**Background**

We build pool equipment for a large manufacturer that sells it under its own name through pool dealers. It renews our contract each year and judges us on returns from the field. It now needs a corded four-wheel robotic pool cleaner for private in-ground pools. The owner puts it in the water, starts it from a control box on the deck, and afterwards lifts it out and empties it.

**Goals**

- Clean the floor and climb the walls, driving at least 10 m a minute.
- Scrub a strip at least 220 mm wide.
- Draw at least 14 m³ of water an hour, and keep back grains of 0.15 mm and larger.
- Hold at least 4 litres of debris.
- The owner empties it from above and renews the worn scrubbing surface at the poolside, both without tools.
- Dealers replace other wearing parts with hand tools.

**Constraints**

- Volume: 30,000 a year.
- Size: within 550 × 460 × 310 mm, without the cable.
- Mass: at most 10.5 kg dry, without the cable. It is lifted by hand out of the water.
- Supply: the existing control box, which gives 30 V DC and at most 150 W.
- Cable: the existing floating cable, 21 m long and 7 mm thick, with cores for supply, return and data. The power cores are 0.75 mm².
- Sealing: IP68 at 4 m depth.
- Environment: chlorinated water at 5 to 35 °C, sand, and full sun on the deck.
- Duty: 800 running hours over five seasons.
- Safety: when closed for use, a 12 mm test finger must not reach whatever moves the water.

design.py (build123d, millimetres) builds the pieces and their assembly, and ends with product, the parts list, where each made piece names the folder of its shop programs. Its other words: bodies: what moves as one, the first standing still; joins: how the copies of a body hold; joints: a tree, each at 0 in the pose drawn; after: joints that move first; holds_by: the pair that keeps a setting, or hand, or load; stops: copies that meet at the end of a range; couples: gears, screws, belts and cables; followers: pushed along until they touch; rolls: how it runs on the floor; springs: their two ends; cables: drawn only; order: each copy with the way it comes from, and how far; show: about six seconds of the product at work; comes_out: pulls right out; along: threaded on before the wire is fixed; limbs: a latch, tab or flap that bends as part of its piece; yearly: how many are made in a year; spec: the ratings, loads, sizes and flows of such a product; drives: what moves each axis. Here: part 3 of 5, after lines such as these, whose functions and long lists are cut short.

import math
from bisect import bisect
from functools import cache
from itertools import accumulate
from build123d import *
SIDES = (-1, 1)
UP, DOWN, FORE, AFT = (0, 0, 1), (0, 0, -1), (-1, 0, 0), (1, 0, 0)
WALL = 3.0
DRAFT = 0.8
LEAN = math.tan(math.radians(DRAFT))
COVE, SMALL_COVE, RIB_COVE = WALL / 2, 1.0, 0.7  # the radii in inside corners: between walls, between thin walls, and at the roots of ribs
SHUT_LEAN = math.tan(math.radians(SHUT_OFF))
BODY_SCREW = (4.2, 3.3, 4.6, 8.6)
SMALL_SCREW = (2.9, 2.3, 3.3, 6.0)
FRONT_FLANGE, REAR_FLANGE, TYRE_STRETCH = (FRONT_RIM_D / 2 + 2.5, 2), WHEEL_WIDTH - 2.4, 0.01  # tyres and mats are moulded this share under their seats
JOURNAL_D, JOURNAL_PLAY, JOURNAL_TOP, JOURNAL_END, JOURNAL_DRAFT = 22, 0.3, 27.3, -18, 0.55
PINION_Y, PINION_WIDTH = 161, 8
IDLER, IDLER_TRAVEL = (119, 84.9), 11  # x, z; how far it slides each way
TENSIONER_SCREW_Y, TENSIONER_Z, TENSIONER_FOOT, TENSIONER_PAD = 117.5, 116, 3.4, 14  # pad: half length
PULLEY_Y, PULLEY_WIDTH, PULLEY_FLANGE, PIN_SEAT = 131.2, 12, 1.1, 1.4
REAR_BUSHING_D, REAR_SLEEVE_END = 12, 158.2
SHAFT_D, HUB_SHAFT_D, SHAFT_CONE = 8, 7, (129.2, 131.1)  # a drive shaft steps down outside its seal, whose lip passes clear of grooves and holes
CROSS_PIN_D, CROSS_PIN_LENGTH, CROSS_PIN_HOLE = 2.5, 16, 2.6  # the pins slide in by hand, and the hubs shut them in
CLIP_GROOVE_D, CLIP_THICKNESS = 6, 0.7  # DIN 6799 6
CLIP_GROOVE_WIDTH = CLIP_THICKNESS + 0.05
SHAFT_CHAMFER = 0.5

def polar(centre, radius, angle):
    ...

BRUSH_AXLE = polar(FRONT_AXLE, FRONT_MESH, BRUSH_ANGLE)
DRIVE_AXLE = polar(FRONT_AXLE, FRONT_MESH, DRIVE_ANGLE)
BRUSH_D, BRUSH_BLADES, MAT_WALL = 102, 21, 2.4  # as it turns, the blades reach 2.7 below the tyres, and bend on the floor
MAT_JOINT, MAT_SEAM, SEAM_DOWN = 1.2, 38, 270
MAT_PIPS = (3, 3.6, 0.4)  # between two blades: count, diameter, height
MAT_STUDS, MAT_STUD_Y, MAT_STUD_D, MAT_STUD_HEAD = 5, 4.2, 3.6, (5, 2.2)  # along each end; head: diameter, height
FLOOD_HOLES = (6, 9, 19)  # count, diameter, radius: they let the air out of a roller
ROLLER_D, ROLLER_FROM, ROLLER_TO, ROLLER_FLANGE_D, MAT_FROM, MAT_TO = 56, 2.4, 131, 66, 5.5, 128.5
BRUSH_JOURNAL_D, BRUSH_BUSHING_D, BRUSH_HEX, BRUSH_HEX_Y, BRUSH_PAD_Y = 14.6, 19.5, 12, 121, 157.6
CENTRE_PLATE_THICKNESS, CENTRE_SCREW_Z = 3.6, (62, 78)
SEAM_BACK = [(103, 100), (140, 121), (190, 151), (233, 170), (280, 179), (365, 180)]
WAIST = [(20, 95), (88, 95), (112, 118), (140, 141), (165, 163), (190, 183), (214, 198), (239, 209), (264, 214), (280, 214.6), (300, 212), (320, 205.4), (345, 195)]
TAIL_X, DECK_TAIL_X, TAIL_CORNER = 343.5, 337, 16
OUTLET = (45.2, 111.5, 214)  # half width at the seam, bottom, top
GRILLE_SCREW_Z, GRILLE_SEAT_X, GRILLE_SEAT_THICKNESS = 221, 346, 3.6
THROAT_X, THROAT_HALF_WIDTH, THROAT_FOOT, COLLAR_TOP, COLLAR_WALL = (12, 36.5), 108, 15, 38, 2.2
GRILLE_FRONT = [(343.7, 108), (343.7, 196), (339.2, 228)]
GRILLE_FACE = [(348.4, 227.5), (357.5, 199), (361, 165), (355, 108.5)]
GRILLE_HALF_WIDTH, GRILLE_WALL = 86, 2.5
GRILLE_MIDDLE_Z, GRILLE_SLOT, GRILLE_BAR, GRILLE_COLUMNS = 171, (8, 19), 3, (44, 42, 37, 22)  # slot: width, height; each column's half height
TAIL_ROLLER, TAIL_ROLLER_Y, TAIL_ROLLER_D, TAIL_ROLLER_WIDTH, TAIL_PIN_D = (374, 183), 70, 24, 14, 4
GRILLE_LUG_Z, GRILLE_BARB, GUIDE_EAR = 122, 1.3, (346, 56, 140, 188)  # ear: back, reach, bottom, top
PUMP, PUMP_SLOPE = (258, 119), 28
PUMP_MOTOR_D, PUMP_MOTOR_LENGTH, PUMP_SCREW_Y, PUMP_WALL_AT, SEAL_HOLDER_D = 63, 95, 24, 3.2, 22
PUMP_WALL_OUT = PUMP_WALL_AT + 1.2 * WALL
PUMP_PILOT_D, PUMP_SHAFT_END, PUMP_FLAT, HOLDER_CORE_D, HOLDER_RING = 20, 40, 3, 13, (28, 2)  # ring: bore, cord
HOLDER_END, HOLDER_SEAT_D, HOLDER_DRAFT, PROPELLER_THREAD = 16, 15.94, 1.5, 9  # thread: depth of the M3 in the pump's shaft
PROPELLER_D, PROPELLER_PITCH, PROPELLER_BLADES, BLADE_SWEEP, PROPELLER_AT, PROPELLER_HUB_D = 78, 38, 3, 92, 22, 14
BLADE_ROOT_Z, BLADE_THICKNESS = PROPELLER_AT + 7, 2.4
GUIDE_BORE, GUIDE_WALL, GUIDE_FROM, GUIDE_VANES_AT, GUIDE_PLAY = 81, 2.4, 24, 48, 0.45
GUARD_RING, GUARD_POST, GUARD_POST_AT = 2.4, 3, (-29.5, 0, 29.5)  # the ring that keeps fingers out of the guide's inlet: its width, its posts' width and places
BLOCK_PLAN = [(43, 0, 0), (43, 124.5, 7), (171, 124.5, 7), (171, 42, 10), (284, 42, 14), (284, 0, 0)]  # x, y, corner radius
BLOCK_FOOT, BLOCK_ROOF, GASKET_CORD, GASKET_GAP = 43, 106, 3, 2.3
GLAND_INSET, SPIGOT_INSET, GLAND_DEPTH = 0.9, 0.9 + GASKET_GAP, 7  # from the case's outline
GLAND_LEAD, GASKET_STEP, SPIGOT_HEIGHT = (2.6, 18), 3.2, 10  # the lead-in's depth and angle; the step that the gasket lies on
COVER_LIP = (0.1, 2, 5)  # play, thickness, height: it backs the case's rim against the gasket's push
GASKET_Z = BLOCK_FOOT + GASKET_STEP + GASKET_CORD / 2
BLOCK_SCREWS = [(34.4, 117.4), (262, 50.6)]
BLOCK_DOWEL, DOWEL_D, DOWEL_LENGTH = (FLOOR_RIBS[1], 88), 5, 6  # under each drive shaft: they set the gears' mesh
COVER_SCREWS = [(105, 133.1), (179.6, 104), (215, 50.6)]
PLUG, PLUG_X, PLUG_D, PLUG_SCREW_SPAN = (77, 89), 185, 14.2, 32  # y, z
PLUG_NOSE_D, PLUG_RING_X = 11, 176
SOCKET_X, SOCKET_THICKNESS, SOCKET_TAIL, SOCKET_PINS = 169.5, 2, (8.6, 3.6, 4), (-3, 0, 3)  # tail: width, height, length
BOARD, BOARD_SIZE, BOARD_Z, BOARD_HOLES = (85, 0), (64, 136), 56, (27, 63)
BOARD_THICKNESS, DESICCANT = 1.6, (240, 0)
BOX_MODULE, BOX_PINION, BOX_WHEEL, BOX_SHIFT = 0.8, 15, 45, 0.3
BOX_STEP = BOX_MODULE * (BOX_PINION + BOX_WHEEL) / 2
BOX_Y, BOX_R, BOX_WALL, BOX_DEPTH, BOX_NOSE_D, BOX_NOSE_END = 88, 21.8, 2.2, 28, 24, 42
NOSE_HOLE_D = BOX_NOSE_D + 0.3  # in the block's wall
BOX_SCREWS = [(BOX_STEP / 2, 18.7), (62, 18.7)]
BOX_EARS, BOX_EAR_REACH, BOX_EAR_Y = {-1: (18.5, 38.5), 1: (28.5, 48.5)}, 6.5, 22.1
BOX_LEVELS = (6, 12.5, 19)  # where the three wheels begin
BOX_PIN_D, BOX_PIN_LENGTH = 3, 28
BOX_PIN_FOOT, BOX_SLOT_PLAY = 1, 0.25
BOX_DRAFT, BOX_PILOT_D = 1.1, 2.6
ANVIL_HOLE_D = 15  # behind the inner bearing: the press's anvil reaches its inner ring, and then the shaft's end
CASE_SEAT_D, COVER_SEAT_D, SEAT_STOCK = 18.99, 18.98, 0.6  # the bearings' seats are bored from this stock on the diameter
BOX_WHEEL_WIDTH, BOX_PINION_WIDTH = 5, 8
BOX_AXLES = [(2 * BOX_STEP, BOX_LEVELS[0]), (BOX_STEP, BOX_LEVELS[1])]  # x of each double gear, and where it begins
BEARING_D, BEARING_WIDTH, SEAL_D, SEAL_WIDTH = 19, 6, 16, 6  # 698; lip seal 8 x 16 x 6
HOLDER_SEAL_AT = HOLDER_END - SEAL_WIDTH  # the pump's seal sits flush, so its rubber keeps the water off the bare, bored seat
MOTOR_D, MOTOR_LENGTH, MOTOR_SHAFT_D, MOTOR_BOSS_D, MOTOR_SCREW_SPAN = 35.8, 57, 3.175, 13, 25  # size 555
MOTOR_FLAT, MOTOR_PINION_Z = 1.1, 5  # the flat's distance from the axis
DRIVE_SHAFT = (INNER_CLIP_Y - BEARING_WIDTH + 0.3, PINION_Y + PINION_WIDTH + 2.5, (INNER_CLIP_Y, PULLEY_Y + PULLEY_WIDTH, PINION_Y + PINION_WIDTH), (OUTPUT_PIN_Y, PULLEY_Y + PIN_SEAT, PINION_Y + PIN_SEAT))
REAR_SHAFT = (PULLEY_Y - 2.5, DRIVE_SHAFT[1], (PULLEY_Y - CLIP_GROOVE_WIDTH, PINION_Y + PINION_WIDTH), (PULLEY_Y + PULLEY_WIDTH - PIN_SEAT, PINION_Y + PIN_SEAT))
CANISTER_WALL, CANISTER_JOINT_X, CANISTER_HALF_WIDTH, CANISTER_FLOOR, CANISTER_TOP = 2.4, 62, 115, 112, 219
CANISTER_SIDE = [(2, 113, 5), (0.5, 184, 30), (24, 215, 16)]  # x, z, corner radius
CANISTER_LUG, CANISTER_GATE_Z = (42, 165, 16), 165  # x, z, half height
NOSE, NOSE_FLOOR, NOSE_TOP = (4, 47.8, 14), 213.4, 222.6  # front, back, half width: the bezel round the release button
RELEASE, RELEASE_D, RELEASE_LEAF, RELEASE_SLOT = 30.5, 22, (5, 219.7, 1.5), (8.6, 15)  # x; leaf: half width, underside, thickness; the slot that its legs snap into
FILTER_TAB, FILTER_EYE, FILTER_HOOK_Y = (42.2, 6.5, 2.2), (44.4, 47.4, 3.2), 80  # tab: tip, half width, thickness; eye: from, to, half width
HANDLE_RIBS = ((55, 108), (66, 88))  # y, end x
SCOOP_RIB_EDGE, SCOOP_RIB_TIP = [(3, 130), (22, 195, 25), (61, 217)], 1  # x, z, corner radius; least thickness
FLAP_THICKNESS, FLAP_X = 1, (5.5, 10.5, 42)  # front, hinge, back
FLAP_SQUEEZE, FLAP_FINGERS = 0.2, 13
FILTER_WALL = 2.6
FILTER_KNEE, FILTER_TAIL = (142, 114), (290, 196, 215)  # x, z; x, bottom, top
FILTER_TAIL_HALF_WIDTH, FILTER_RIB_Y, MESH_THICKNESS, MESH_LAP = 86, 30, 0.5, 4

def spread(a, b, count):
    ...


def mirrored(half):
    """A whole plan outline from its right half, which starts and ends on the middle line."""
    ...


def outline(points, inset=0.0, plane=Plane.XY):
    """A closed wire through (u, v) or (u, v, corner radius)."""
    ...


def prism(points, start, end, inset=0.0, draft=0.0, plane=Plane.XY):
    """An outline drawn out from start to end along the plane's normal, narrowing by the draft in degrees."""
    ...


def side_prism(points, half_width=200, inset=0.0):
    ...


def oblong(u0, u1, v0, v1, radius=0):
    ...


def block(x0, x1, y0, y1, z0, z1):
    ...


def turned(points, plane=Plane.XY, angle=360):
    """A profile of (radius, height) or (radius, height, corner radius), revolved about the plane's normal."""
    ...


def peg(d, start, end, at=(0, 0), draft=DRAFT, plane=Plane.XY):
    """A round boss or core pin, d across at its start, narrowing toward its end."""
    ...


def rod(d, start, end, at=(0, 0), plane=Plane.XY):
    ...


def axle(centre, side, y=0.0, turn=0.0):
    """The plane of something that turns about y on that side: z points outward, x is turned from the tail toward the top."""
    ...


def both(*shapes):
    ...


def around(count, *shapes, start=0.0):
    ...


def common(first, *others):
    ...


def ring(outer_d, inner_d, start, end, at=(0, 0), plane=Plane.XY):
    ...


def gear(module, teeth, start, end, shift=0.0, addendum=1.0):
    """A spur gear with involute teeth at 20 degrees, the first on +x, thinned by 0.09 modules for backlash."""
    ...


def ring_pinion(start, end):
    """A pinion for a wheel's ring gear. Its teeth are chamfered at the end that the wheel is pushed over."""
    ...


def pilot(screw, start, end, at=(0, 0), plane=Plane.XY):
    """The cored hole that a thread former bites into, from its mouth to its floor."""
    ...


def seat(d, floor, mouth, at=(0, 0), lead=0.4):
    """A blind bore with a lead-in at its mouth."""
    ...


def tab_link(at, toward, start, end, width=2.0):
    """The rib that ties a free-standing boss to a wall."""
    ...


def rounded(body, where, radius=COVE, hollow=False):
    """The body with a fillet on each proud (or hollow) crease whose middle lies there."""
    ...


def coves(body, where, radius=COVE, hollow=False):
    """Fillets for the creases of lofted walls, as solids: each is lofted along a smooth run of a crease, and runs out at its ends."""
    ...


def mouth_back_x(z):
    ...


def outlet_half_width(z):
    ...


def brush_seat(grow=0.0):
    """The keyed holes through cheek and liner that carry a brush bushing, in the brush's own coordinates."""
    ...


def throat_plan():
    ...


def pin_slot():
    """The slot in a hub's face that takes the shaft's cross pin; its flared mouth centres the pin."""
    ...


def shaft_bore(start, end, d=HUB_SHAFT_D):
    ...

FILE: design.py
def make_rear_bushing():
    inner_end, top = PULLEY_Y + PULLEY_WIDTH + 0.2, PINION_Y - 0.2
    taper = lambda z: (REAR_SLEEVE_END - z) * math.tan(math.radians(JOURNAL_DRAFT))
    with BuildPart() as bushing:
        add(turned([(HUB_SHAFT_D / 2 + 0.05, inner_end + 0.8), (HUB_SHAFT_D / 2 + 0.45, inner_end), (REAR_BUSHING_D / 2 - taper(inner_end) - 0.4, inner_end), (REAR_BUSHING_D / 2 + 0.03 - taper(inner_end + 1), inner_end + 1), (REAR_BUSHING_D / 2 + 0.03, REAR_SLEEVE_END),
                    (8.4, REAR_SLEEVE_END), (8.4, top), (HUB_SHAFT_D / 2 + 0.45, top), (HUB_SHAFT_D / 2 + 0.05, top - 0.8)]))
    return bushing.part

def shaft_d(start, z):
    """The diameter at z of a shaft that begins at start: only a drive shaft has the thicker length, for its bearings and seal."""
    return SHAFT_D if z < SHAFT_CONE[0] and start < BOX_Y else HUB_SHAFT_D


def shaft(start, end, grooves, holes):
    first, last = shaft_d(start, start) / 2, HUB_SHAFT_D / 2
    cone = [(first, SHAFT_CONE[0]), (last, SHAFT_CONE[1])] if first > last else []
    with BuildPart() as part:
        with BuildSketch(Plane.XZ):
            Polygon((0, start), (first - SHAFT_CHAMFER, start), (first, start + SHAFT_CHAMFER), *cone, (last, end - SHAFT_CHAMFER), (last - SHAFT_CHAMFER, end), (0, end), align=None)
        revolve(axis=Axis.Z)
        add([ring(SHAFT_D + 2, CLIP_GROOVE_D, z, z + CLIP_GROOVE_WIDTH) for z in grooves], mode=Mode.SUBTRACT)
        add([rod(CROSS_PIN_HOLE, -SHAFT_D, SHAFT_D, (0, z), Plane.YZ) for z in holes], mode=Mode.SUBTRACT)
    return part.part


def make_drive_shaft():
    return shaft(*DRIVE_SHAFT)


def make_rear_shaft():
    return shaft(*REAR_SHAFT)


# ---------------------------------------------------------------- brush

def roller_r(z):
    return ROLLER_D / 2 - (MAT_TO - z) * math.tan(math.radians(0.52))


def roller_bore_r(z):
    return roller_r(ROLLER_FROM) - 1.3 - (z - ROLLER_FROM) * math.tan(math.radians(0.52))


def hexagon(across_flats):
    return [polar((0, 0), across_flats / math.sqrt(3), 60 * k) for k in range(6)]


def blade_angles():
    return spread(MAT_SEAM / 2, 360 - MAT_SEAM / 2, BRUSH_BLADES)


def mat_stud_places():
    """(y, z) of the mat's studs, which stand along x on both sides of its seam."""
    return [(side * MAT_STUD_Y, z) for side in SIDES for z in spread(MAT_FROM + 10, MAT_TO - 10, MAT_STUDS)]


def stud_holes():
    return [rod(MAT_STUD_D + 0.1, roller_bore_r(z) - 1.5, ROLLER_D, (y, z), Plane.YZ) for y, z in mat_stud_places()]


def make_brush_roller():
    floor, (count, d, at) = BRUSH_HEX_Y - 2.5, FLOOD_HOLES
    with BuildPart() as roller:
        add(turned([(0, ROLLER_TO), (ROLLER_FLANGE_D / 2, ROLLER_TO), (ROLLER_FLANGE_D / 2, MAT_TO), (roller_r(MAT_TO), MAT_TO), (roller_r(ROLLER_FROM), ROLLER_FROM), (roller_bore_r(ROLLER_FROM), ROLLER_FROM),
                    (roller_bore_r(MAT_TO), MAT_TO), (9.2, MAT_TO), (9, floor), (BODY_SCREW[3] / 2, floor), (BODY_SCREW[3] / 2 - 0.15, floor - 12), (0, floor - 12)]))
        add([prism(hexagon(BRUSH_HEX + 0.15), BRUSH_HEX_Y, ROLLER_TO + 1, draft=-0.55), pilot(BODY_SCREW, BRUSH_HEX_Y + 0.1, floor - 13), ring(11.4, 6.2, BRUSH_HEX_Y - 0.7, BRUSH_HEX_Y + 1),
             *around(count, peg(d, MAT_TO - 1, ROLLER_TO + 1, (at, 0), -1), start=180 / count), *stud_holes()], mode=Mode.SUBTRACT)
    return roller.part


def mat_stud(y, z):
    """Its head has sprung through the roller's wall."""
    (head_d, head), r = MAT_STUD_HEAD, MAT_STUD_D / 2
    neck, root = math.sqrt(roller_bore_r(z) ** 2 - (abs(y) + head_d / 2) ** 2), roller_r(z) + 1
    return turned([(0, root), (r, root), (r, neck), (head_d / 2, neck), (head_d / 2, neck - 0.5), (r - 0.5, neck - head), (0, neck - head)], Plane.YZ).translate((0, y, z))


def make_brush_mat():
    # An open strip, wrapped round the roller and buttoned to it along both ends, so the owner changes it in place.
    root, tip, (count, pip_d, pip), angles = roller_r(MAT_TO) + MAT_WALL, BRUSH_D / 2, MAT_PIPS, blade_angles()
    blade = common(prism([(root - 1.5, -1.15), (tip, -0.55), (tip, 0.55), (root - 1.5, 1.15)], MAT_FROM, MAT_TO),
                   prism([(0, MAT_FROM), (tip - 5, MAT_FROM), (tip + 1, MAT_FROM + 7), (tip + 1, MAT_TO), (0, MAT_TO)], -3, 3, plane=Plane.XZ))
    pips = [rod(pip_d, root - 1, root + pip, (0, z), Plane.YZ) for z in spread(MAT_FROM + 14, MAT_TO - 14, count)]
    with BuildPart() as mat:
        add(turned([(roller_r(MAT_FROM) * (1 - TYRE_STRETCH), MAT_FROM), (root, MAT_FROM), (root, MAT_TO), (roller_r(MAT_TO) * (1 - TYRE_STRETCH), MAT_TO)]))
        add([*(blade.rotate(Axis.Z, a) for a in angles), *(one.rotate(Axis.Z, (a + b) / 2) for a, b in zip(angles, angles[1:]) for one in pips), *(mat_stud(*at) for at in mat_stud_places())])
        add(block(0, tip, -MAT_JOINT / 2, MAT_JOINT / 2, 0, ROLLER_TO), mode=Mode.SUBTRACT)
    return mat.part


def make_brush_pinion():
    top, floor = PINION_Y + PINION_WIDTH, BRUSH_HEX_Y + WALL
    with BuildPart() as pinion:
        add([ring_pinion(PINION_Y, top), peg(BRUSH_JOURNAL_D, PINION_Y + 1, ROLLER_TO + 0.2, draft=JOURNAL_DRAFT), prism(hexagon(BRUSH_HEX), BRUSH_HEX_Y, ROLLER_TO + 1, draft=-0.55)])
        add([peg(8.6, floor, top + 1, draft=-JOURNAL_DRAFT), rod(BODY_SCREW[2], BRUSH_HEX_Y - 1, floor + 1), turned([(6.9, PINION_Y + 2.5), (8.7, PINION_Y + 2.5), (8.8, top), (6.8, top)])], mode=Mode.SUBTRACT)
    return pinion.part


def make_brush_bushing():
    top = PINION_Y - 0.3
    with BuildPart() as bushing:
        add([brush_seat(0.02), rod(22, BRUSH_PAD_Y, top)])
        add(peg(BRUSH_JOURNAL_D + 0.25, PINION_Y + 1, ROLLER_TO, draft=JOURNAL_DRAFT), mode=Mode.SUBTRACT)
    return bushing.part


def make_central_plate():
    # Its two rings carry the rollers' open ends; its foot is screwed to the back of the mouth.
    (x, z), half, (low, high) = BRUSH_AXLE, CENTRE_PLATE_THICKNESS / 2, CENTRE_SCREW_Z
    spigot = roller_bore_r(9) - 0.2
    rings = [turned([(spigot - 2.6, 0), (spigot + 0.1, 0), (spigot, 9), (spigot - 0.8, 10), (spigot - 2.4, 10)], axle(BRUSH_AXLE, side)) for side in SIDES]
    with BuildPart() as plate:
        add([rod(ROLLER_FLANGE_D + 4, -half, half, plane=axle(BRUSH_AXLE, 1)), side_prism([(x, z - 25), (6, low - 22), (6, high + 7), (x, z + 34)], half), *rings,
             *(rod(BODY_SCREW[3], -11.5, 6, (0, at), Plane.YZ) for at in CENTRE_SCREW_Z)])
        add([side_prism([(mouth_back_x(20), 20), (10, 20), (10, 95), (mouth_back_x(95), 95)]), rod(2 * spigot - 12, -5, 5, plane=axle(BRUSH_AXLE, 1)),
             *(pilot(BODY_SCREW, 4.5, -10, (0, at), Plane.YZ) for at in CENTRE_SCREW_Z)], mode=Mode.SUBTRACT)
    return plate.part


# ---------------------------------------------------------------- motor block

def pump_plane(at=0.0):
    """On the pump's axis, at so far behind the motor's face: z runs up and back, x lies along the product's y."""
    way = polar((0, 0), 1, PUMP_SLOPE)
    return Plane((PUMP[0], 0, PUMP[1]), x_dir=(0, 1, 0), z_dir=(way[0], 0, way[1])).offset(at)


@cache
def block_body(w=0.0):
    """The case as a solid, w inside its skin: a low box for the gearboxes and a sloping hump for the pump motor."""
    hump = prism([(-43.5, -120), (43.5, -120), (43.5, 38, 30), (-43.5, 38, 30)], -135, 60, w, plane=pump_plane())
    with BuildPart() as body:
        add(prism(mirrored(BLOCK_PLAN), BLOCK_FOOT - w, 175, w * (1 - LEAN), DRAFT))
        add(hump.fuse(block(0, 300, -150, 150, 0, BLOCK_ROOF - w)), mode=Mode.INTERSECT)
        split(bisect_by=pump_plane(PUMP_WALL_AT + (WALL - w) * 1.2), keep=Keep.BOTTOM)
    return body.part


def block_lugs():
    """Each screw's place round the case, and a point in the wall beside it."""
    (a, b), (c, d, e) = BLOCK_SCREWS, COVER_SCREWS
    return [(at, (at[0] + dx * 7, at[1] + dy * 7)) for at, dx, dy in ((a, 1, 0), (b, 0, -1), (c, 0, -1), (d, -1, 0), (e, 0, -1))]


def box_ears(side):
    """The two ears of a gearbox that lie uppermost on that side, as (x, y) in the product."""
    return [(DRIVE_AXLE[0] + u, side * (BOX_Y - BOX_EAR_REACH)) for u in BOX_EARS[-side]]


def pump_holes():
    """Drilled in the sloping wall, as (y, diameter); a slanted core would form them"""
    return [(0, SEAL_HOLDER_D + 0.5), (-PUMP_SCREW_Y, 4.5), (PUMP_SCREW_Y, 4.5)]


def socket_tail(grow=0.0):
    width, height, _ = SOCKET_TAIL
    return oblong(-width / 2 - grow, width / 2 + grow, -height / 2 - grow, height / 2 + grow, 1)


def socket_seat():
    """The socket lies on a shoulder, and its flat tail passes through the wall."""
    mouth_ = Plane((SOCKET_X, *PLUG), x_dir=(0, 1, 0), z_dir=(1, 0, 0))
    return mouth_ * peg(PLUG_NOSE_D + 0.2, 0, PLUG_RING_X - SOCKET_X + 0.5, draft=-0.55).fuse(prism(socket_tail(0.1), -3.5, 0.5))


def moulded_block_case():
    plan, nose, ear_z = mirrored(BLOCK_PLAN), axle(DRIVE_AXLE, 1), DRIVE_AXLE[1] + BOX_EAR_Y
    lugs = [piece for at, wall in block_lugs() for piece in (peg(BODY_SCREW[3], BLOCK_FOOT, BLOCK_FOOT + 12, at), tab_link(at, wall, BLOCK_FOOT, BLOCK_FOOT + 7))]
    ears = [at for side in SIDES for at in box_ears(side)]
    plug_screws = [(PLUG[0] + side * PLUG_SCREW_SPAN / 2, PLUG[1]) for side in SIDES]
    roof_ribs = [prism(oblong(x - 1.1, x + 1.1, -118, 118), BLOCK_ROOF - 1, CANISTER_FLOOR - 3.2, draft=1) for x in (56, 76)] + [prism(oblong(52, 150, y - 1.1, y + 1.1), BLOCK_ROOF - 1, CANISTER_FLOOR - 3.2, draft=1) for y in (-104, -56, 56, 104)]
    (x, _), y, half = IDLER, TENSIONER_SCREW_Y, BODY_SCREW[3] / 2
    belt_pad = prism(oblong(x - TENSIONER_PAD, x + TENSIONER_PAD, y - half, y + half, 1.5), TENSIONER_Z, BLOCK_ROOF - 1, draft=-DRAFT)
    pad_holes = [pilot(BODY_SCREW, TENSIONER_Z, BLOCK_ROOF - 0.4, (x, y)),
                 *(prism(oblong(x + way * half, x + way * (TENSIONER_PAD - 2), y - half + 2, y + half - 2), TENSIONER_Z + 0.1, BLOCK_ROOF, draft=DRAFT) for way in SIDES)]
    lead_in = prism(plan, BLOCK_FOOT + GLAND_LEAD[0] + 0.2, BLOCK_FOOT - 0.2, GLAND_INSET + 0.07, -GLAND_LEAD[1])
    with BuildPart() as case:
        add([rounded(block_body(), lambda p: p.Z > PLUG[1], hollow=True), prism(plan, BLOCK_FOOT, BLOCK_FOOT + GLAND_DEPTH + 2.6, GLAND_INSET - WALL, DRAFT), *roof_ribs, *(peg(SMALL_SCREW[3], BLOCK_ROOF - 1, BLOCK_ROOF + 3, at) for at in ears),
             *both(*lugs, belt_pad, peg(BOX_NOSE_D + 8.4, 122, BOX_Y + BOX_NOSE_END, plane=nose)),
             peg(PLUG_D + 5.4, 169, PLUG_X, PLUG, plane=Plane.YZ), *(peg(BODY_SCREW[3] - 0.3, 169, PLUG_X, at, plane=Plane.YZ) for at in plug_screws)])
        add(rounded(block_body(WALL), lambda p: p.Z > PLUG[1]).cut(*(peg(SMALL_SCREW[3], ear_z, BLOCK_ROOF, at, -DRAFT) for at in ears)), mode=Mode.SUBTRACT)
        add([prism(plan, BLOCK_FOOT - 1, BLOCK_FOOT + GLAND_DEPTH, GLAND_INSET - 0.05, 0.55), lead_in, *(pilot(SMALL_SCREW, ear_z, ear_z + 7.2, at) for at in ears),
             *both(*(pilot(BODY_SCREW, BLOCK_FOOT, BLOCK_FOOT + 13, at) for at, _ in block_lugs()), *pad_holes, rod(NOSE_HOLE_D, 118, 126, plane=nose), peg(BOX_NOSE_D + 3.2, 125, 131, draft=-0.55, plane=nose)),
             socket_seat(), peg(PLUG_D, PLUG_RING_X, PLUG_X + 1, PLUG, -0.55, Plane.YZ), *(pilot(BODY_SCREW, PLUG_X, 170.4, at, Plane.YZ) for at in plug_screws)], mode=Mode.SUBTRACT)
    return case.part


def make_block_case():
    with BuildPart() as case:
        add(moulded_block_case())
        add([rod(d, -1, 1 + 1.2 * WALL, (y, 0), pump_plane(PUMP_WALL_AT)) for y, d in pump_holes()], mode=Mode.SUBTRACT)
    return case.part


def board_screws():
    return [(BOARD[0] + a * BOARD_HOLES[0], BOARD[1] + b * BOARD_HOLES[1]) for a in SIDES for b in (-1, 0, 1)]


def make_block_cover():
    # The case's rim enters the channel between spigot and lip, and squeezes the gasket sideways by 23 %, or by 20 % where it has moved out to the lip.
    plan, under_side, rib_top, (play, thick, height) = mirrored(BLOCK_PLAN), BLOCK_FOOT - WALL, BLOCK_FOOT + 8, COVER_LIP
    rim, top, tail = GLAND_INSET - WALL - play, BLOCK_FOOT + SPIGOT_HEIGHT, BLOCK_PLAN[-1][0]
    rib = lambda *sides: prism(oblong(*sides), BLOCK_FOOT - 1, rib_top - 0.5, draft=0.6)
    ribs = [*(rib(x - 1.1, x + 1.1, -120, 120) for x in (74, 98, 124, 148)), *(rib(47.5, 166.5, y - 1.1, y + 1.1) for y in (-100, -76, -50, 50, 76, 100)), *(rib(47.5, 148, y - 1.1, y + 1.1) for y in (-17, 17)),
            *(rib(x - 1.1, x + 1.1, -37.5, 37.5) for x in (219, 261))]
    spigot = prism(plan, BLOCK_FOOT - 1, top - 1, SPIGOT_INSET - 0.05, 0.55).fuse(prism(plan, top - 1, top, SPIGOT_INSET + 0.05, 30), prism(plan, BLOCK_FOOT - 1, BLOCK_FOOT + GASKET_STEP, GLAND_INSET + 0.1, 0.55))
    channel = [prism(plan, BLOCK_FOOT, BLOCK_FOOT + height + 1, rim, -0.55), prism(plan, BLOCK_FOOT + height - 1.2, BLOCK_FOOT + height + 0.2, rim + 0.1, -30),
               *both(*(tab_link(at, wall, BLOCK_FOOT + height + 1, BLOCK_FOOT, 7) for at, wall in block_lugs())),
               tab_link((tail - 3, 0), (tail + 8, 0), BLOCK_FOOT + height + 1, BLOCK_FOOT, 12)]  # the lip is notched for the case's lugs and for its gate mark
    dowel_pin = turned([(0, under_side + 1), (DOWEL_D / 2, under_side + 1), (DOWEL_D / 2 - 0.06, under_side - DOWEL_LENGTH + 1), (DOWEL_D / 2 - 0.7, under_side - DOWEL_LENGTH), (0, under_side - DOWEL_LENGTH)])
    with BuildPart() as cover:
        add(prism(plan, under_side, BLOCK_FOOT + height, rim - thick - 0.04, 0.55))
        add(channel, mode=Mode.SUBTRACT)
        add([spigot.cut(prism(plan, BLOCK_FOOT - 2, top + 1, SPIGOT_INSET + 2.3, -0.55)), *ribs,
             *both(dowel_pin.translate((*BLOCK_DOWEL, 0)), *(piece for at, wall in block_lugs() for piece in (rod(11, under_side, BLOCK_FOOT, at), tab_link(at, wall, under_side, BLOCK_FOOT, 8)))),
             *(peg(SMALL_SCREW[3], BLOCK_FOOT - 1, BOARD_Z, at, 0.55) for at in board_screws())])
        add([*both(*(rod(BODY_SCREW[2], under_side - 1, BLOCK_FOOT + 1, at) for at, _ in block_lugs())), *(pilot(SMALL_SCREW, BOARD_Z, BLOCK_FOOT, at) for at in board_screws())], mode=Mode.SUBTRACT)
    return cover.part


def make_case_gasket():
    # It is moulded to the case's outline, so it lies on the spigot's step unstretched, in the hollow corners too.
    path = outline(mirrored(BLOCK_PLAN), (GLAND_INSET + SPIGOT_INSET) / 2, Plane.XY.offset(GASKET_Z))
    with BuildPart() as gasket:
        with BuildSketch(Plane(path @ 0, z_dir=path % 0)):
            Circle(GASKET_CORD / 2)
        sweep(path=path)
    return gasket.part


def make_board():
    with BuildPart() as board:
        with BuildSketch():
            RectangleRounded(*BOARD_SIZE, 3)
            with GridLocations(2 * BOARD_HOLES[0], BOARD_HOLES[1], 2, 3):
                Circle(1.6, mode=Mode.SUBTRACT)
        extrude(amount=BOARD_THICKNESS)
    return board.part


# ---------------------------------------------------------------- gearbox

def box_plan():
    return oblong(-BOX_R, 3 * BOX_STEP + BOX_R, -BOX_R, BOX_R, BOX_R - 0.2)


def box_screws():
    return [(x, side * y) for x, y in BOX_SCREWS for side in SIDES]


def cored_seat(floor, mouth):
    """A bearing's seat as it leaves the mould, with stock to bore and with its lead-in."""
    way, r = math.copysign(1, mouth - floor), (BEARING_D - SEAT_STOCK) / 2
    return turned([(0, floor), (r - 0.1, floor), (r + 0.1, mouth - way * 0.6), (BEARING_D / 2 + 0.5, mouth + way * 0.1), (0, mouth + way * 0.1)])


def cast_gearbox_case():
    # Die-cast zinc, dry inside the block: the motor's screws clamp metal, and its heat spreads.
    motor, foot = (3 * BOX_STEP, 0), BOX_WALL - BEARING_WIDTH
    grown = (BOX_DEPTH + BOX_EAR_REACH) * math.tan(math.radians(0.52))
    ear = lambda u, side: common(prism(oblong(u - 4, u + 4, side * (BOX_EAR_Y - WALL), side * BOX_EAR_Y), BOX_DEPTH, -BOX_EAR_REACH - 4, -grown, 0.52),
                                 prism(oblong(u - 4.5, u + 4.5, -BOX_EAR_REACH - 4, 40, 4), -30, 30, plane=Plane.XZ))
    room = prism(box_plan(), BOX_DEPTH, BOX_WALL, BOX_WALL - 0.1, BOX_DRAFT)
    room = room.fillet(0.8, room.faces().sort_by(Axis.Z)[0].edges())
    room = room.cut(*(peg(SMALL_SCREW[3] - 0.3, BOX_DEPTH + 1, 0, at, -BOX_DRAFT) for at in box_screws()), *(peg(5.8, z - 0.2, 0, (x, 0), -2) for x, z in BOX_AXLES))
    with BuildPart() as case:
        add([prism(box_plan(), BOX_DEPTH, 0, draft=0.55), peg(BEARING_D + 5, 1, foot - BOX_WALL), *(ear(u, side) for side, ears in BOX_EARS.items() for u in ears)])
        add([room, cored_seat(foot, BOX_WALL), peg(ANVIL_HOLE_D, foot + 1, foot - BOX_WALL - 1, draft=3), rod(MOTOR_BOSS_D + 0.1, -1, 4, motor), *(rod(3.3, -1, 4, (motor[0], side * MOTOR_SCREW_SPAN / 2)) for side in SIDES),
             *(hole for at in box_screws() for hole in (peg(BOX_PILOT_D, BOX_DEPTH, BOX_DEPTH - 10, at, 0.55), peg(3.4, 0, BOX_DEPTH - 9.5, at, BOX_DRAFT))),
             *(rod(SMALL_SCREW[2], -side * (BOX_EAR_Y - 4), -side * (BOX_EAR_Y + 1), (u, -BOX_EAR_REACH), Plane.XZ) for side, ears in BOX_EARS.items() for u in ears)], mode=Mode.SUBTRACT)
    return case.part


def make_gearbox_case():
    with BuildPart() as case:
        add(cast_gearbox_case())
        add([rod(CASE_SEAT_D, BOX_WALL - BEARING_WIDTH, BOX_WALL), *(rod(BOX_PIN_D - 0.02, 0, z, (x, 0)) for x, z in BOX_AXLES)], mode=Mode.SUBTRACT)
    return case.part


def moulded_gearbox_cover():
    # The axles' ends locate it on the case, one in a hole and one in a slot. Its long post keeps the motor's pinion on the shaft.
    top, web, stack = BOX_DEPTH + BOX_WALL, BOX_DEPTH + BEARING_WIDTH, BOX_WHEEL_WIDTH + BOX_PINION_WIDTH + 0.2
    (slot_x, slot_z), (hole_x, hole_z), d, floor = *BOX_AXLES, BOX_PIN_D + 0.04, BOX_PIN_FOOT + BOX_PIN_LENGTH + 0.2
    slot = [block(slot_x - BOX_SLOT_PLAY, slot_x + BOX_SLOT_PLAY, -d / 2, d / 2, slot_z + stack, floor), *(seat(d, floor, slot_z + stack, (slot_x + way * BOX_SLOT_PLAY, 0)) for way in SIDES)]
    with BuildPart() as cover:
        add([prism(box_plan(), BOX_DEPTH, top), turned([(0, top - 1), (BOX_NOSE_D / 2 + 0.08, top - 1), (BOX_NOSE_D / 2 - 0.04, BOX_NOSE_END - 0.6), (BOX_NOSE_D / 2 - 0.6, BOX_NOSE_END), (0, BOX_NOSE_END)]),
             *(peg(7.6, BOX_DEPTH + 1, z + stack, (x, 0)) for x, z in BOX_AXLES), peg(8.6, BOX_DEPTH + 1, MOTOR_PINION_Z + 8, (3 * BOX_STEP, 0))])
        add([cored_seat(web, BOX_DEPTH), rod(13, web - 1, BOX_NOSE_END), peg(5, MOTOR_PINION_Z + 8, BOX_DEPTH, (3 * BOX_STEP, 0)), seat(SEAL_D - 0.06, BOX_NOSE_END - SEAL_WIDTH, BOX_NOSE_END),
             seat(d, floor, hole_z + stack, (hole_x, 0)), *slot, *(rod(SMALL_SCREW[2], BOX_DEPTH - 1, top + 1, at) for at in box_screws())], mode=Mode.SUBTRACT)
    return cover.part


def make_gearbox_cover():
    with BuildPart() as cover:
        add(moulded_gearbox_cover())
        add(rod(COVER_SEAT_D, BOX_DEPTH, BOX_DEPTH + BEARING_WIDTH), mode=Mode.SUBTRACT)
    return cover.part


def web_hollow(hub_r, start, end):
    """The ring cored out of a wheel of 45 teeth, from its web to its face."""
    rim = BOX_MODULE * (BOX_WHEEL / 2 - 1.25 - BOX_SHIFT) - 2.2
    return turned([(hub_r + 0.1, start), (rim - 0.1, start), (rim, end), (hub_r, end)])


def make_double_gear():
    with BuildPart() as gears:
        add([gear(BOX_MODULE, BOX_WHEEL, 0, BOX_WHEEL_WIDTH, -BOX_SHIFT), gear(BOX_MODULE, BOX_PINION, BOX_WHEEL_WIDTH, BOX_WHEEL_WIDTH + BOX_PINION_WIDTH, BOX_SHIFT)])
        add([web_hollow(5, BOX_WHEEL_WIDTH - 2, 0), rod(BOX_PIN_D + 0.12, -1, 20)], mode=Mode.SUBTRACT)
    return gears.part


def make_output_gear():
    width, hub_top = 6, BOX_DEPTH - BOX_LEVELS[2] - 0.1
    with BuildPart() as wheel_:
        add([gear(BOX_MODULE, BOX_WHEEL, 0, width, -BOX_SHIFT), rod(11.4, width - 1, hub_top)])
        add([web_hollow(6.6, 3.8, width), shaft_bore(0, hub_top, SHAFT_D), pin_slot()], mode=Mode.SUBTRACT)
    return wheel_.part


def motor_shaft_flat(start):
    return block(MOTOR_FLAT, 3, -3, 3, start, 20)


def make_motor_pinion():
    with BuildPart() as pinion:
        add(gear(BOX_MODULE, BOX_PINION, MOTOR_PINION_Z, MOTOR_PINION_Z + 7, BOX_SHIFT))
        add(rod(MOTOR_SHAFT_D - 0.05, 0, 20).cut(motor_shaft_flat(0)), mode=Mode.SUBTRACT)
    return pinion.part


# ---------------------------------------------------------------- pump

def cast_seal_holder():
    # Die-cast aluminium, between the motor and the case's wall. It centres on the motor's pilot and carries the lip seal,
    # and its sleeve stands in the pump's inflow: about 0.65 W a degree, so the motor's 23 W keep it some 35 degrees over the water.
    (bore, cord), r, floor = HOLDER_RING, (HOLDER_SEAT_D - SEAT_STOCK) / 2 - 0.15, PUMP_WALL_AT - 0.78 * HOLDER_RING[1]
    cored = turned([(0, HOLDER_SEAL_AT), (r - 0.15, HOLDER_SEAL_AT), (r + 0.15, HOLDER_END - 0.8), (SEAL_D / 2 + 0.6, HOLDER_END + 0.1), (0, HOLDER_END + 0.1)])
    groove = turned([(bore / 2, floor), (bore / 2 + 1.35 * cord, floor), (bore / 2 + 1.35 * cord + 0.1, PUMP_WALL_AT + 0.1), (bore / 2 - 0.1, PUMP_WALL_AT + 0.1)])
    with BuildPart() as holder:
        add([peg(PUMP_MOTOR_D - 2, 0, PUMP_WALL_AT, draft=HOLDER_DRAFT), peg(SEAL_HOLDER_D + 0.2, PUMP_WALL_AT - 1, HOLDER_END, draft=HOLDER_DRAFT)])
        add([peg(PUMP_PILOT_D + 0.3, -0.1, 2.1, draft=2), peg(HOLDER_CORE_D, 2, HOLDER_END, draft=-2), cored, groove, *(peg(4.5, -0.1, 5, (side * PUMP_SCREW_Y, 0), -2) for side in SIDES)], mode=Mode.SUBTRACT)
    return holder.part


def make_seal_holder():
    with BuildPart() as holder:
        add(cast_seal_holder())
        add(rod(HOLDER_SEAT_D, HOLDER_SEAL_AT, HOLDER_END), mode=Mode.SUBTRACT)
    return holder.part


def blade_band(low, high, inner, outer, start=0.0, end=BLADE_SWEEP):
    """What lies between two helicoids of the propeller's pitch; low and high give their heights above the blade's underside."""
    sections = []
    for a in spread(start, end, 9):
        z = BLADE_ROOT_Z + PROPELLER_PITCH * a / 360
        sections.append(Wire.make_polygon([(*polar((0, 0), r, a), z + h(a)) for r, h in ((inner, low), (outer, low), (outer, high), (inner, high))]))
    return Solid.make_loft(sections)


def under_blade(inner, outer, start=0.0):
    """What lies under a blade, up to its middle. Just past the blade's upper edge it ends in a leaning face."""
    edge, (u, v) = BLADE_ROOT_Z + PROPELLER_PITCH * BLADE_SWEEP / 360, polar((0, 0), 1, BLADE_SWEEP + 90)
    band = blade_band(lambda a: -14, lambda a: 0.5, inner, outer, start, BLADE_SWEEP + 14)
    return band.split(Plane((0.3 * u, 0.3 * v, edge), z_dir=(u, v, SHUT_LEAN)), Keep.BOTTOM)


def make_propeller():
    # Right-handed blades: it turns clockwise, seen from the tail. The shaft's flat drives it, and a screw draws it on to the shaft's end.
    thick = lambda a: 1.1 + (BLADE_THICKNESS - 1.1) * math.sin(math.pi * a / BLADE_SWEEP)
    r, top = PROPELLER_HUB_D / 2, PUMP_SHAFT_END + WALL
    flatted = lambda start, end, grow, draft: common(peg(SHAFT_D + 2 * grow, start, end, draft=draft), prism(oblong(-6, PUMP_FLAT + grow, -6, 6), start, end, draft=draft))
    swell = common(under_blade(r - 1.2, r + 2), peg(2 * r + 0.04, BLADE_ROOT_Z - 1, top, draft=-1))
    with BuildPart() as propeller:
        add(turned([(0, PROPELLER_AT), (r - 0.2, PROPELLER_AT), (r, BLADE_ROOT_Z), (r - 0.3, top, 1.5), (0, top)]))
        add(around(PROPELLER_BLADES, blade_band(lambda a: 0, thick, r - 1, PROPELLER_D / 2), swell))
        add([flatted(PUMP_SHAFT_END, PROPELLER_AT - 1, 0.01, -0.52), peg(SHAFT_D + 1.4, PROPELLER_AT - 0.1, PROPELLER_AT + 0.6, draft=45), rod(3.3, PUMP_SHAFT_END - 1, top + 1)], mode=Mode.SUBTRACT)
    return propeller.part


def guide_r(z):
    return GUIDE_BORE / 2 + GUIDE_WALL + (z - GUIDE_VANES_AT) * math.tan(math.radians(0.6))


def behind_tail(gap):
    """All that lies so far behind the tail's wall, or more, in the guide's own coordinates."""
    wall = lambda z: TAIL_X - LEAN * (WAIST[-1][1] - z) + gap
    return pump_plane().to_local_coords(side_prism([(wall(0), 0), (480, 0), (480, 330), (wall(330), 330)]))


def along_pump(points, x, draft):
    """An upright outline at x, drawn out along the pump's axis, in the guide's own coordinates."""
    plane = pump_plane()
    seen = [(*tuple(plane.to_local_coords(Vector(x, y, z)))[:2], r) for y, z, r in points]
    middle = (x - PUMP[0]) / math.cos(math.radians(PUMP_SLOPE))
    return prism(seen, middle - 36, middle + 36, -36 * math.tan(math.radians(draft)), draft)


def guide_plate():
    """It fills the outlet round the tube, so that the jet can't run back into the hull. The grille's catches pass through its notches."""
    (half_width, low, high), edge = OUTLET, lambda z: outlet_half_width(z) - GUIDE_PLAY
    notch = [(edge(GRILLE_LUG_Z + 5), GRILLE_LUG_Z + 5, 0), (GRILLE_LUG_Y - 4.4, GRILLE_LUG_Z + 5, 0), (GRILLE_LUG_Y - 4.4, low + 1.2, 0)]
    half = [(edge(high) - 0.3, high - GUIDE_PLAY, 6), (half_width - GUIDE_PLAY, SEAM_BACK[-1][1], 0), *notch]
    return common(along_pump([*half, *((-y, z, r) for y, z, r in half[::-1])], TAIL_X - GUIDE_WALL, 0), behind_tail(0.3 - GUIDE_WALL))


def guide_ear(side):
    """An ear that lies on the tail's wall, under the grille."""
    back, reach, low, high = GUIDE_EAR
    return common(along_pump(oblong(side * 41.9, side * reach, low, high), back - 1.5, DRAFT), behind_tail(0.05)).cut(pump_plane().to_local_coords(block(back, 450, -80, 80, 50, 300)))

def make_flow_guide():
    r, start, vanes, far = GUIDE_BORE / 2, GUIDE_FROM, GUIDE_VANES_AT, 135
    taper = math.tan(math.radians(1))
    # A ring stands midway between the guide's edge and the block's wall, so that no finger gets in to the propeller.
    # Its posts' sides lie along the pull of the two slides that form the slots behind it.
    front, half = (PUMP_WALL_OUT + start - GUARD_RING) / 2, GUARD_POST / 2
    posts = [block(-half, half, -60, 60, front, start + 1), *(block(-60, 60, y - half, y + half, front, start + 1) for y in GUARD_POST_AT)]
    guard_slots = ring(GUIDE_BORE + 10, GUIDE_BORE - 4, front + GUARD_RING, start).cut(*posts)
    vane = prism(oblong(5, r + 1.2, -0.9, 0.9), vanes, vanes + 16, draft=0.55)
    with BuildPart() as guide:
        add(turned([(r + (vanes - front) * taper / 1.6, front), (guide_r(front), front), (guide_r(far), far), (r + (far - vanes) * taper, far), (r, vanes)]))
        add([turned([(0, vanes), (PROPELLER_HUB_D / 2, vanes), (PROPELLER_HUB_D / 2 - 0.4, vanes + 17, 12), (0, vanes + 27)]), *around(5, vane, start=90), guide_plate().cut(rod(GUIDE_BORE + 3.6, 0, far))])
        add([turned([(0, vanes - 1), (5.2, vanes - 1), (4.8, vanes + 16), (0, vanes + 23)]), behind_tail(0.3), guard_slots], mode=Mode.SUBTRACT)
        add([guide_ear(side) for side in SIDES])
    return guide.part


# ---------------------------------------------------------------- tail

GRILLE_LUG_Y = outlet_half_width(GRILLE_LUG_Z) - 0.2


def grille_body(w):
    face = [(x - w * 1.04, z) for x, z in GRILLE_FACE]
    side = side_prism([(330, 235), (face[0][0] - 2.7, 235), (*face[1], 40), (*face[2], 50), (face[3][0] - 0.8, 100), (330, 100)])
    return common(side, prism(oblong(-GRILLE_HALF_WIDTH, GRILLE_HALF_WIDTH, GRILLE_FRONT[0][1], GRILLE_FRONT[-1][1] + 0.5, 14), 335 - w, 380, w, 2, Plane.YZ))


def roller_fork(side):
    """Two cheeks for a tail roller."""
    (x, z), r = TAIL_ROLLER, 9.5
    cheek = side_prism([(350, z + 19), (x + r, z + r - 1, r - 1), (x + r, z - r + 0.4, r - 1), (350, z - r - 0.2)])
    return [common(cheek, prism(oblong(y - 1.7, y + 1.7, 160, 220), 350, 390, draft=0.55, plane=Plane.YZ)) for y in (side * TAIL_ROLLER_Y + way * (TAIL_ROLLER_WIDTH / 2 + 1.9) for way in SIDES)]


def grille_lug(side):
    """A catch that snaps behind the edge of the outlet."""
    catch, y = TAIL_X - WALL - LEAN * (195 - GRILLE_LUG_Z) - 0.3, GRILLE_LUG_Y
    plan = [(364, y - 2.3), (364, y + GRILLE_BARB + 0.3), (GRILLE_FRONT[0][0], y + GRILLE_BARB + 0.05), (GRILLE_FRONT[0][0], y), (catch, y), (catch, y + GRILLE_BARB), (catch - 1, y + GRILLE_BARB), (catch - 5, y - 0.8), (catch - 5, y - 2)]
    return common(prism([(u, side * v) for u, v in plan], 100, 140), prism(oblong(-60, 60, GRILLE_LUG_Z - 3.4, GRILLE_LUG_Z + 3.4), 365, 330, draft=0.55, plane=Plane.YZ))


def grille_slots():
    """The right half of a lattice that is too fine for a finger."""
    (width, height), edge = GRILLE_SLOT, GRILLE_BAR / 2
    for k, tall in enumerate(GRILLE_COLUMNS):
        y = edge + k * (width + GRILLE_BAR)
        for low, high in ((edge, edge + height), (3 * edge + height, tall)):
            if high - low > width:
                yield from (prism(oblong(y, y + width, GRILLE_MIDDLE_Z + way * low, GRILLE_MIDDLE_Z + way * high, 2), 340, 375, plane=Plane.YZ) for way in SIDES)


def make_outlet_grille():
    back, reach, low, high = GUIDE_EAR
    ear_z, fence = (low + high) / 2 + 0.15, (high - low) / 2 + 0.9
    rib = lambda y0, y1, z0, z1, foot: prism(oblong(y0, y1, z0, z1), foot, 370, draft=-0.55, plane=Plane.YZ)
    pocket = both(rib(47, reach + 1.9, ear_z + fence, ear_z + fence + 1.3, 343.7), rib(47, reach + 1.9, ear_z - fence - 1.3, ear_z - fence, 343.7),
                  rib(reach + 0.35, reach + 1.9, ear_z - fence - 1, ear_z + fence + 1, 343.7), rib(50, 51.3, ear_z - fence - 1, ear_z + fence + 1, back + 0.05))
    slots = both(*grille_slots())
    screw_at = (0, GRILLE_SCREW_Z)
    with BuildPart() as grille:
        add([grille_body(0), *(cheek for side in SIDES for cheek in roller_fork(side))])
        add(grille_body(GRILLE_WALL).cut(*pocket, peg(11, GRILLE_SEAT_X, 356, screw_at, -1, Plane.YZ)), mode=Mode.SUBTRACT)
        add(side_prism([(320, 100), (GRILLE_FRONT[0][0], 100), GRILLE_FRONT[1], (GRILLE_FRONT[2][0] - 0.6, 232), (320, 232)]), mode=Mode.SUBTRACT)
        add([common(grille_lug(side), grille_body(1).fuse(block(320, 345, -60, 60, 112, 135))) for side in SIDES])
        add([*slots, rod(BODY_SCREW[2], 340, 360, screw_at, Plane.YZ), peg(8.8, GRILLE_SEAT_X + GRILLE_SEAT_THICKNESS, 360, screw_at, -1, Plane.YZ), *both(rod(TAIL_PIN_D - 0.04, 50, 90, plane=axle(TAIL_ROLLER, 1)))], mode=Mode.SUBTRACT)
    return grille.part


def make_tail_roller():
    r, half, bore = TAIL_ROLLER_D / 2, TAIL_ROLLER_WIDTH / 2, TAIL_PIN_D / 2 + 0.12
    upper = [(r, 0), (r - 0.3, half, 2), (r - 2.9, half), (r - 3.1, 1.2), (4.7, 1.2), (4.5, half), (bore, half)]
    with BuildPart() as roller:
        with BuildSketch(Plane.XZ):
            add(Face(outline([*upper, *((p[0], -p[1], *p[2:]) for p in upper[:0:-1])])))
        revolve(axis=Axis.Z)
    return roller.part


# ---------------------------------------------------------------- canister

def canister_plan(w, start, end):
    """The canister's section at its joint, drawn out along x with draft."""
    return prism(oblong(-CANISTER_HALF_WIDTH, CANISTER_HALF_WIDTH, CANISTER_FLOOR, CANISTER_TOP, 6), start, end, w, DRAFT, Plane.YZ)


def canister_body(w):
    side = [(80, 100), (CANISTER_SIDE[0][0] + 0.3, 100), *CANISTER_SIDE[1:], (80, CANISTER_TOP + 4)]
    return common(canister_plan(w * (1 - LEAN), CANISTER_JOINT_X + w, -5), side_prism(side, inset=w))


def canister_floor_z(x):
    return CANISTER_FLOOR + CANISTER_WALL + (CANISTER_JOINT_X - x) * LEAN


def handle_plan():
    """The room under the handle, which opens toward the tail."""
    return prism([(49, -72.4), (160, -80), (160, 80), (49, 72.4)], 210, 240)


def nose_plan():
    front, back, half = NOSE
    return [(front, -half, 9), (back + 1.6, -half, 0), (back + 1.6, half, 0), (front, half, 9)]


def release_slot():
    return prism(oblong(RELEASE_SLOT[0] - 0.05, RELEASE_SLOT[1] + 0.05, -RELEASE_LEAF[0] - 0.1, RELEASE_LEAF[0] + 0.1), NOSE_FLOOR - CANISTER_WALL - 0.1, NOSE_FLOOR + 1)


def tab_window():
    """The way for the filter's top tab, through the handle's foot."""
    _, half, thick = FILTER_TAB
    return prism(oblong(-half - 0.3, half + 0.3, CANISTER_TOP, CANISTER_TOP + thick + 0.7), NOSE[1] - 0.1, 53, draft=-0.55, plane=Plane.YZ)


def make_canister_front():
    # Water rises through the throat, lifts the flap and swirls along the curved front.
    joint, (lug_x, lug_z, lug_half), y = CANISTER_JOINT_X, CANISTER_LUG, CANISTER_HALF_WIDTH
    handle = prism(mirrored([(48, 0, 0), (48, 72, 3), (100, 68, 26), (132, 40, 30), (132, 0, 0)]), 200, 240).cut(prism(mirrored([(76, 0, 0), (76, 50, 9), (97, 48, 10), (113, 30, 14), (113, 0, 0)]), 200, 240))
    handle = common(handle, side_prism([(48.1, 216.8), (54, 217.6), (54, 221), (135, 229), (135, 232.6), (48.6, 226.2)]))
    brim = common(side_prism([(4, 211.4), (24, 211), (26, 214), (4, 213.2)]), prism(oblong(4, 30, 34, 108, 3), 200, 230))
    shelf, (eye_from, eye_to, eye) = NOSE_FLOOR - CANISTER_WALL, FILTER_EYE
    nose = prism(nose_plan(), shelf, NOSE_TOP, draft=DRAFT)
    under_nose = prism(oblong(-NOSE[2], NOSE[2], shelf, 230), NOSE[1] + CANISTER_WALL, 10, 0.3, -0.55, Plane.YZ)
    pocket = prism(nose_plan(), NOSE_FLOOR, NOSE_TOP + 1, 1.7, -0.55)
    stops = [prism(oblong(THROAT_X[0] - 1.6, THROAT_X[1] + 1.6, v - 0.6, v + 0.6), COLLAR_TOP, CANISTER_FLOOR + 2, draft=-0.52) for v in (-70, 70)]
    handle_room = common(side_prism([(51.2, CANISTER_TOP - 0.1, SMALL_COVE), (135, CANISTER_TOP - 1.5), (135, 229), (51.2, 223, SMALL_COVE)]), handle_plan())
    lug = prism(oblong(lug_x - 1.2, lug_x + 1.2, lug_z - lug_half, lug_z + lug_half, 1), y - 1.5, y + 1.6, draft=3, plane=Plane.XZ)
    foot = CANISTER_FLOOR - 1.25
    hook = side_prism([(eye_from + 0.15, foot + 2.5), (eye_from + 0.15, foot), (eye_from + 1, foot), (eye_to - 0.1, foot + 1.2), (eye_to - 0.1, foot + 2.5)], eye - 0.3).translate((0, FILTER_HOOK_Y, 0))
    end_rib = side_prism([(8, 124), (10, 124), (8.6, 182, 24), (28, 208.5, 12), (42, 210), (42, 212), (27, 210.4, 14), (6.6, 182.6, 26)], y + 1.2).cut(block(0, 60, 1.6 - y, y - 1.6, 100, 230))
    ribs = [prism(oblong(v - 0.9, v + 0.9, 120, 180), 3, -0.4, draft=1, plane=Plane.YZ) for v in (-92, -62, 62, 92)]
    # The flap's front edge is pushed in under a lip, where a row of ribs squeezes it from both sides.
    lip_z, land_z = canister_floor_z(0) + FLAP_THICKNESS - 0.15, canister_floor_z(FLAP_X[0]) + FLAP_SQUEEZE / 2
    lip = side_prism([(0, lip_z), (FLAP_X[1], lip_z), (FLAP_X[1], lip_z + 1.85), (0, lip_z + 2.05)], 100)
    jaw, tip = land_z + FLAP_THICKNESS - FLAP_SQUEEZE, FLAP_X[1] - 0.3
    jaws = [side_prism([(0, jaw), (tip - 1, jaw), (tip, jaw + 0.5), (tip, jaw + 2), (0, jaw + 8)]), side_prism([(0, land_z - 1), (tip, land_z - 1), (tip, land_z - 0.4), (tip - 1, land_z - 0.05), (0, land_z + 0.08)])]
    fingers = [common(half, prism(oblong(v - 0.9, v + 0.9, 100, 140), 0, 12, draft=1, plane=Plane.YZ)) for v in spread(-96, 96, FLAP_FINGERS) for half in jaws]
    handle_ribs = [common(side_prism([(32, 214), (50, 216), (50, 224.5), (end, 228.3), (end, 230.4), (52, 234, 10)]), prism(oblong(20, 130, v - 1.1, v + 1.1), 213, 240, draft=0.55)) for v, end in HANDLE_RIBS]
    # The handle's ribs go on under the roof, and carry its moment down the front wall when the canister is lifted full of water.
    knee = side_prism([(0, SCOOP_RIB_EDGE[0][1]), *SCOOP_RIB_EDGE, (0, CANISTER_TOP)])
    scoop_ribs = [common(knee, prism(oblong(v - SCOOP_RIB_TIP / 2, v + SCOOP_RIB_TIP / 2, CANISTER_FLOOR, CANISTER_TOP), SCOOP_RIB_EDGE[-1][0], -1, draft=-0.52, plane=Plane.YZ)) for v, _ in HANDLE_RIBS]
    body = canister_body(0).fuse(prism(throat_plan(), THROAT_FOOT, CANISTER_FLOOR + 2, draft=-0.52))
    roots = coves(body.fuse(handle, *both(brim)), lambda p: p.X < NOSE[1] + 0.5 and p.Z > CANISTER_SIDE[1][1], SMALL_COVE, hollow=True)
    scoop = rounded(canister_body(CANISTER_WALL), lambda p: p.X < joint - 7, SMALL_COVE)
    room = rounded(scoop.cut(*both(*scoop_ribs)), lambda p: p.X < joint and scoop.shell().distance_to(p) < 0.01, RIB_COVE).cut(lip)
    with BuildPart() as front:
        add([rounded(body, lambda p: p.Z > COLLAR_TOP, SMALL_COVE, hollow=True), handle, *roots, *both(brim, lug, hook, *handle_ribs), end_rib, *ribs, nose, *stops, peg(7, 3, -0.4, (0, CANISTER_GATE_Z), 3, Plane.YZ)])
        add([rounded(room, lambda p: abs(p.Y) < 1 and lip_z + 1 < p.Z < lip_z + 3, RIB_COVE).cut(*fingers, under_nose), prism(throat_plan(), THROAT_FOOT - 1, canister_floor_z(0) + 0.2, 1.4, 0.52), handle_room,
             pocket, release_slot(), tab_window(), peg(10, 222, 232, (62, 0), -1)], mode=Mode.SUBTRACT)
    return front.part


def make_canister_button():
    # A leaf on two legs that snap into the bezel. Pressed with 9 N it dips, and its stud leaves the eye of the filter's top tab.
    # The stud lies in the leaf's own plane, so a pull on the filter doesn't work it loose.
    (half, low, thick), (front, back), (eye_from, eye_to, eye), r, leg = RELEASE_LEAF, RELEASE_SLOT, FILTER_EYE, RELEASE_D / 2, 1.6
    catch, arm = NOSE_FLOOR - CANISTER_WALL - 0.05, CANISTER_TOP - 0.1
    wide = lambda points, reach: both(prism(points, 0, reach, draft=0.55, plane=Plane.XZ))
    barbed = lambda x, way: [(x, low + 0.5), (x, NOSE_FLOOR + 1.6), (x + way, NOSE_FLOOR + 1.2), (x + way, NOSE_FLOOR), (x, NOSE_FLOOR), (x, catch), (x + 0.6 * way, catch), (x + 0.6 * way, catch - 0.5),
                             (x - 0.5 * way, catch - 2.6), (x - leg * way, catch - 2.6), (x - leg * way, low + 0.5)]
    stud = [(RELEASE + r - 5, low + 1), (RELEASE + r - 5, arm - 2.2, 2), (eye_to - 0.2, arm - 2.2), (eye_to - 0.2, arm), (eye_from + 0.9, arm + 2.1), (eye_from + 0.1, arm + 2.1), (eye_from + 0.1, arm),
            (RELEASE + r - 2.6, arm), (RELEASE + r - 2.6, low + 1)]
    disc = [*wide(oblong(RELEASE - r - 1, RELEASE + r + 1, low - 0.1, NOSE_TOP), r + 1), *(bar for u in (-5.5, 0, 5.5) for bar in wide(oblong(RELEASE + u - 1.5, RELEASE + u + 1.5, NOSE_TOP - 1, NOSE_TOP + 0.9, 0.7), r + 1))]
    with BuildPart() as button:
        add(disc)
        add(rod(RELEASE_D, low - 1, NOSE_TOP + 2, (RELEASE, 0)), mode=Mode.INTERSECT)
        add([*wide(oblong(front, RELEASE, low, low + thick), half), *wide(barbed(front, -1), half), *wide(barbed(back, 1), half), *wide(stud, eye - 0.3)])
    return button.part


def make_intake_flap():
    with BuildPart() as flap:
        with BuildSketch():
            add(Face(outline(oblong(0, FLAP_X[2] - FLAP_X[0], -THROAT_HALF_WIDTH, THROAT_HALF_WIDTH, 3))))
        extrude(amount=FLAP_THICKNESS)
    return flap.part


def filter_half_width(x):
    return CANISTER_HALF_WIDTH + (FILTER_TAIL_HALF_WIDTH - CANISTER_HALF_WIDTH) * (x - CANISTER_JOINT_X) / (FILTER_TAIL[0] - CANISTER_JOINT_X)


@cache
def filter_body(w):
    """The tapering filter as a solid, w inside its ribs."""
    (tail, low, high), joint = FILTER_TAIL, CANISTER_JOINT_X
    side = [(joint - 10, CANISTER_FLOOR - 0.4), (*FILTER_KNEE, 30), (tail, low, 7), (tail, high, 7), (joint - 10, CANISTER_TOP + 0.2)]
    plan = [(x, way * filter_half_width(x)) for x, way in ((joint - 10, -1), (tail + 9, -1), (tail + 9, 1), (joint - 10, 1))]
    return common(side_prism(side, inset=w), prism(plan, 100, 230, w)).split(Plane.YZ.offset(joint + 1 - w / 2), Keep.TOP)


def filter_panels():
    """The three flat faces that carry mesh: the plane of each inside the frame, looking in, and the front and back of its windows."""
    (tail, low, high), joint = FILTER_TAIL, CANISTER_JOINT_X
    def face(a, b, inward):
        way = (Vector(b) - Vector(a)).normalized()
        return Plane(a, x_dir=way, z_dir=Vector(inward) - way * way.dot(Vector(inward))).offset(FILTER_WALL)

    return {"top": (face((joint - 10, 0, CANISTER_TOP + 0.2), (tail, 0, high), DOWN), joint + 12, tail - 12),
            "floor": (face((FILTER_KNEE[0], 0, FILTER_KNEE[1]), (tail, 0, low), UP), FILTER_KNEE[0] + 14, tail - 12),
            "side": (face((joint, -CANISTER_HALF_WIDTH, 0), (tail, -FILTER_TAIL_HALF_WIDTH, 0), (0, 1, 0)), joint + 14, tail - 14)}


def side_window():
    _, front, back = filter_panels()["side"]
    return [(front, CANISTER_FLOOR + 10, 8), (FILTER_KNEE[0] - 2, FILTER_KNEE[1] + 9, 20), (back, FILTER_TAIL[1] + 2, 2), (back, FILTER_TAIL[2] - 8, 2), (front, CANISTER_TOP - 9, 10)]


def filter_windows():
    """The openings between the ribs, by the way that they face."""
    out = {}
    for way, name, z0, z1 in (("+Z", "top", 209, 260), ("-Z", "floor", 70, 203)):
        _, front, back = filter_panels()[name]
        wing = [(front, FILTER_RIB_Y + 3.5, 4), (back, FILTER_RIB_Y + 3.5, 4), (back, filter_half_width(back) - 10, 4), (front, filter_half_width(front) - 10, 4)]
        out[way] = [prism(oblong(front, back, 3.5 - FILTER_RIB_Y, FILTER_RIB_Y - 3.5, 4), z0, z1), *both(prism(wing, z0, z1))]
    out["-Y"] = [prism(side_window(), 60, 160, plane=Plane.XZ)]
    out["+Y"] = [out["-Y"][0].mirror(Plane.XZ)]
    return {way: [common(cut, half) for cut in cuts] for way, cuts in out.items() for half in [block(0, 400, -200, 200, 0, 300).cut(filter_body(FILTER_WALL + 1))]}
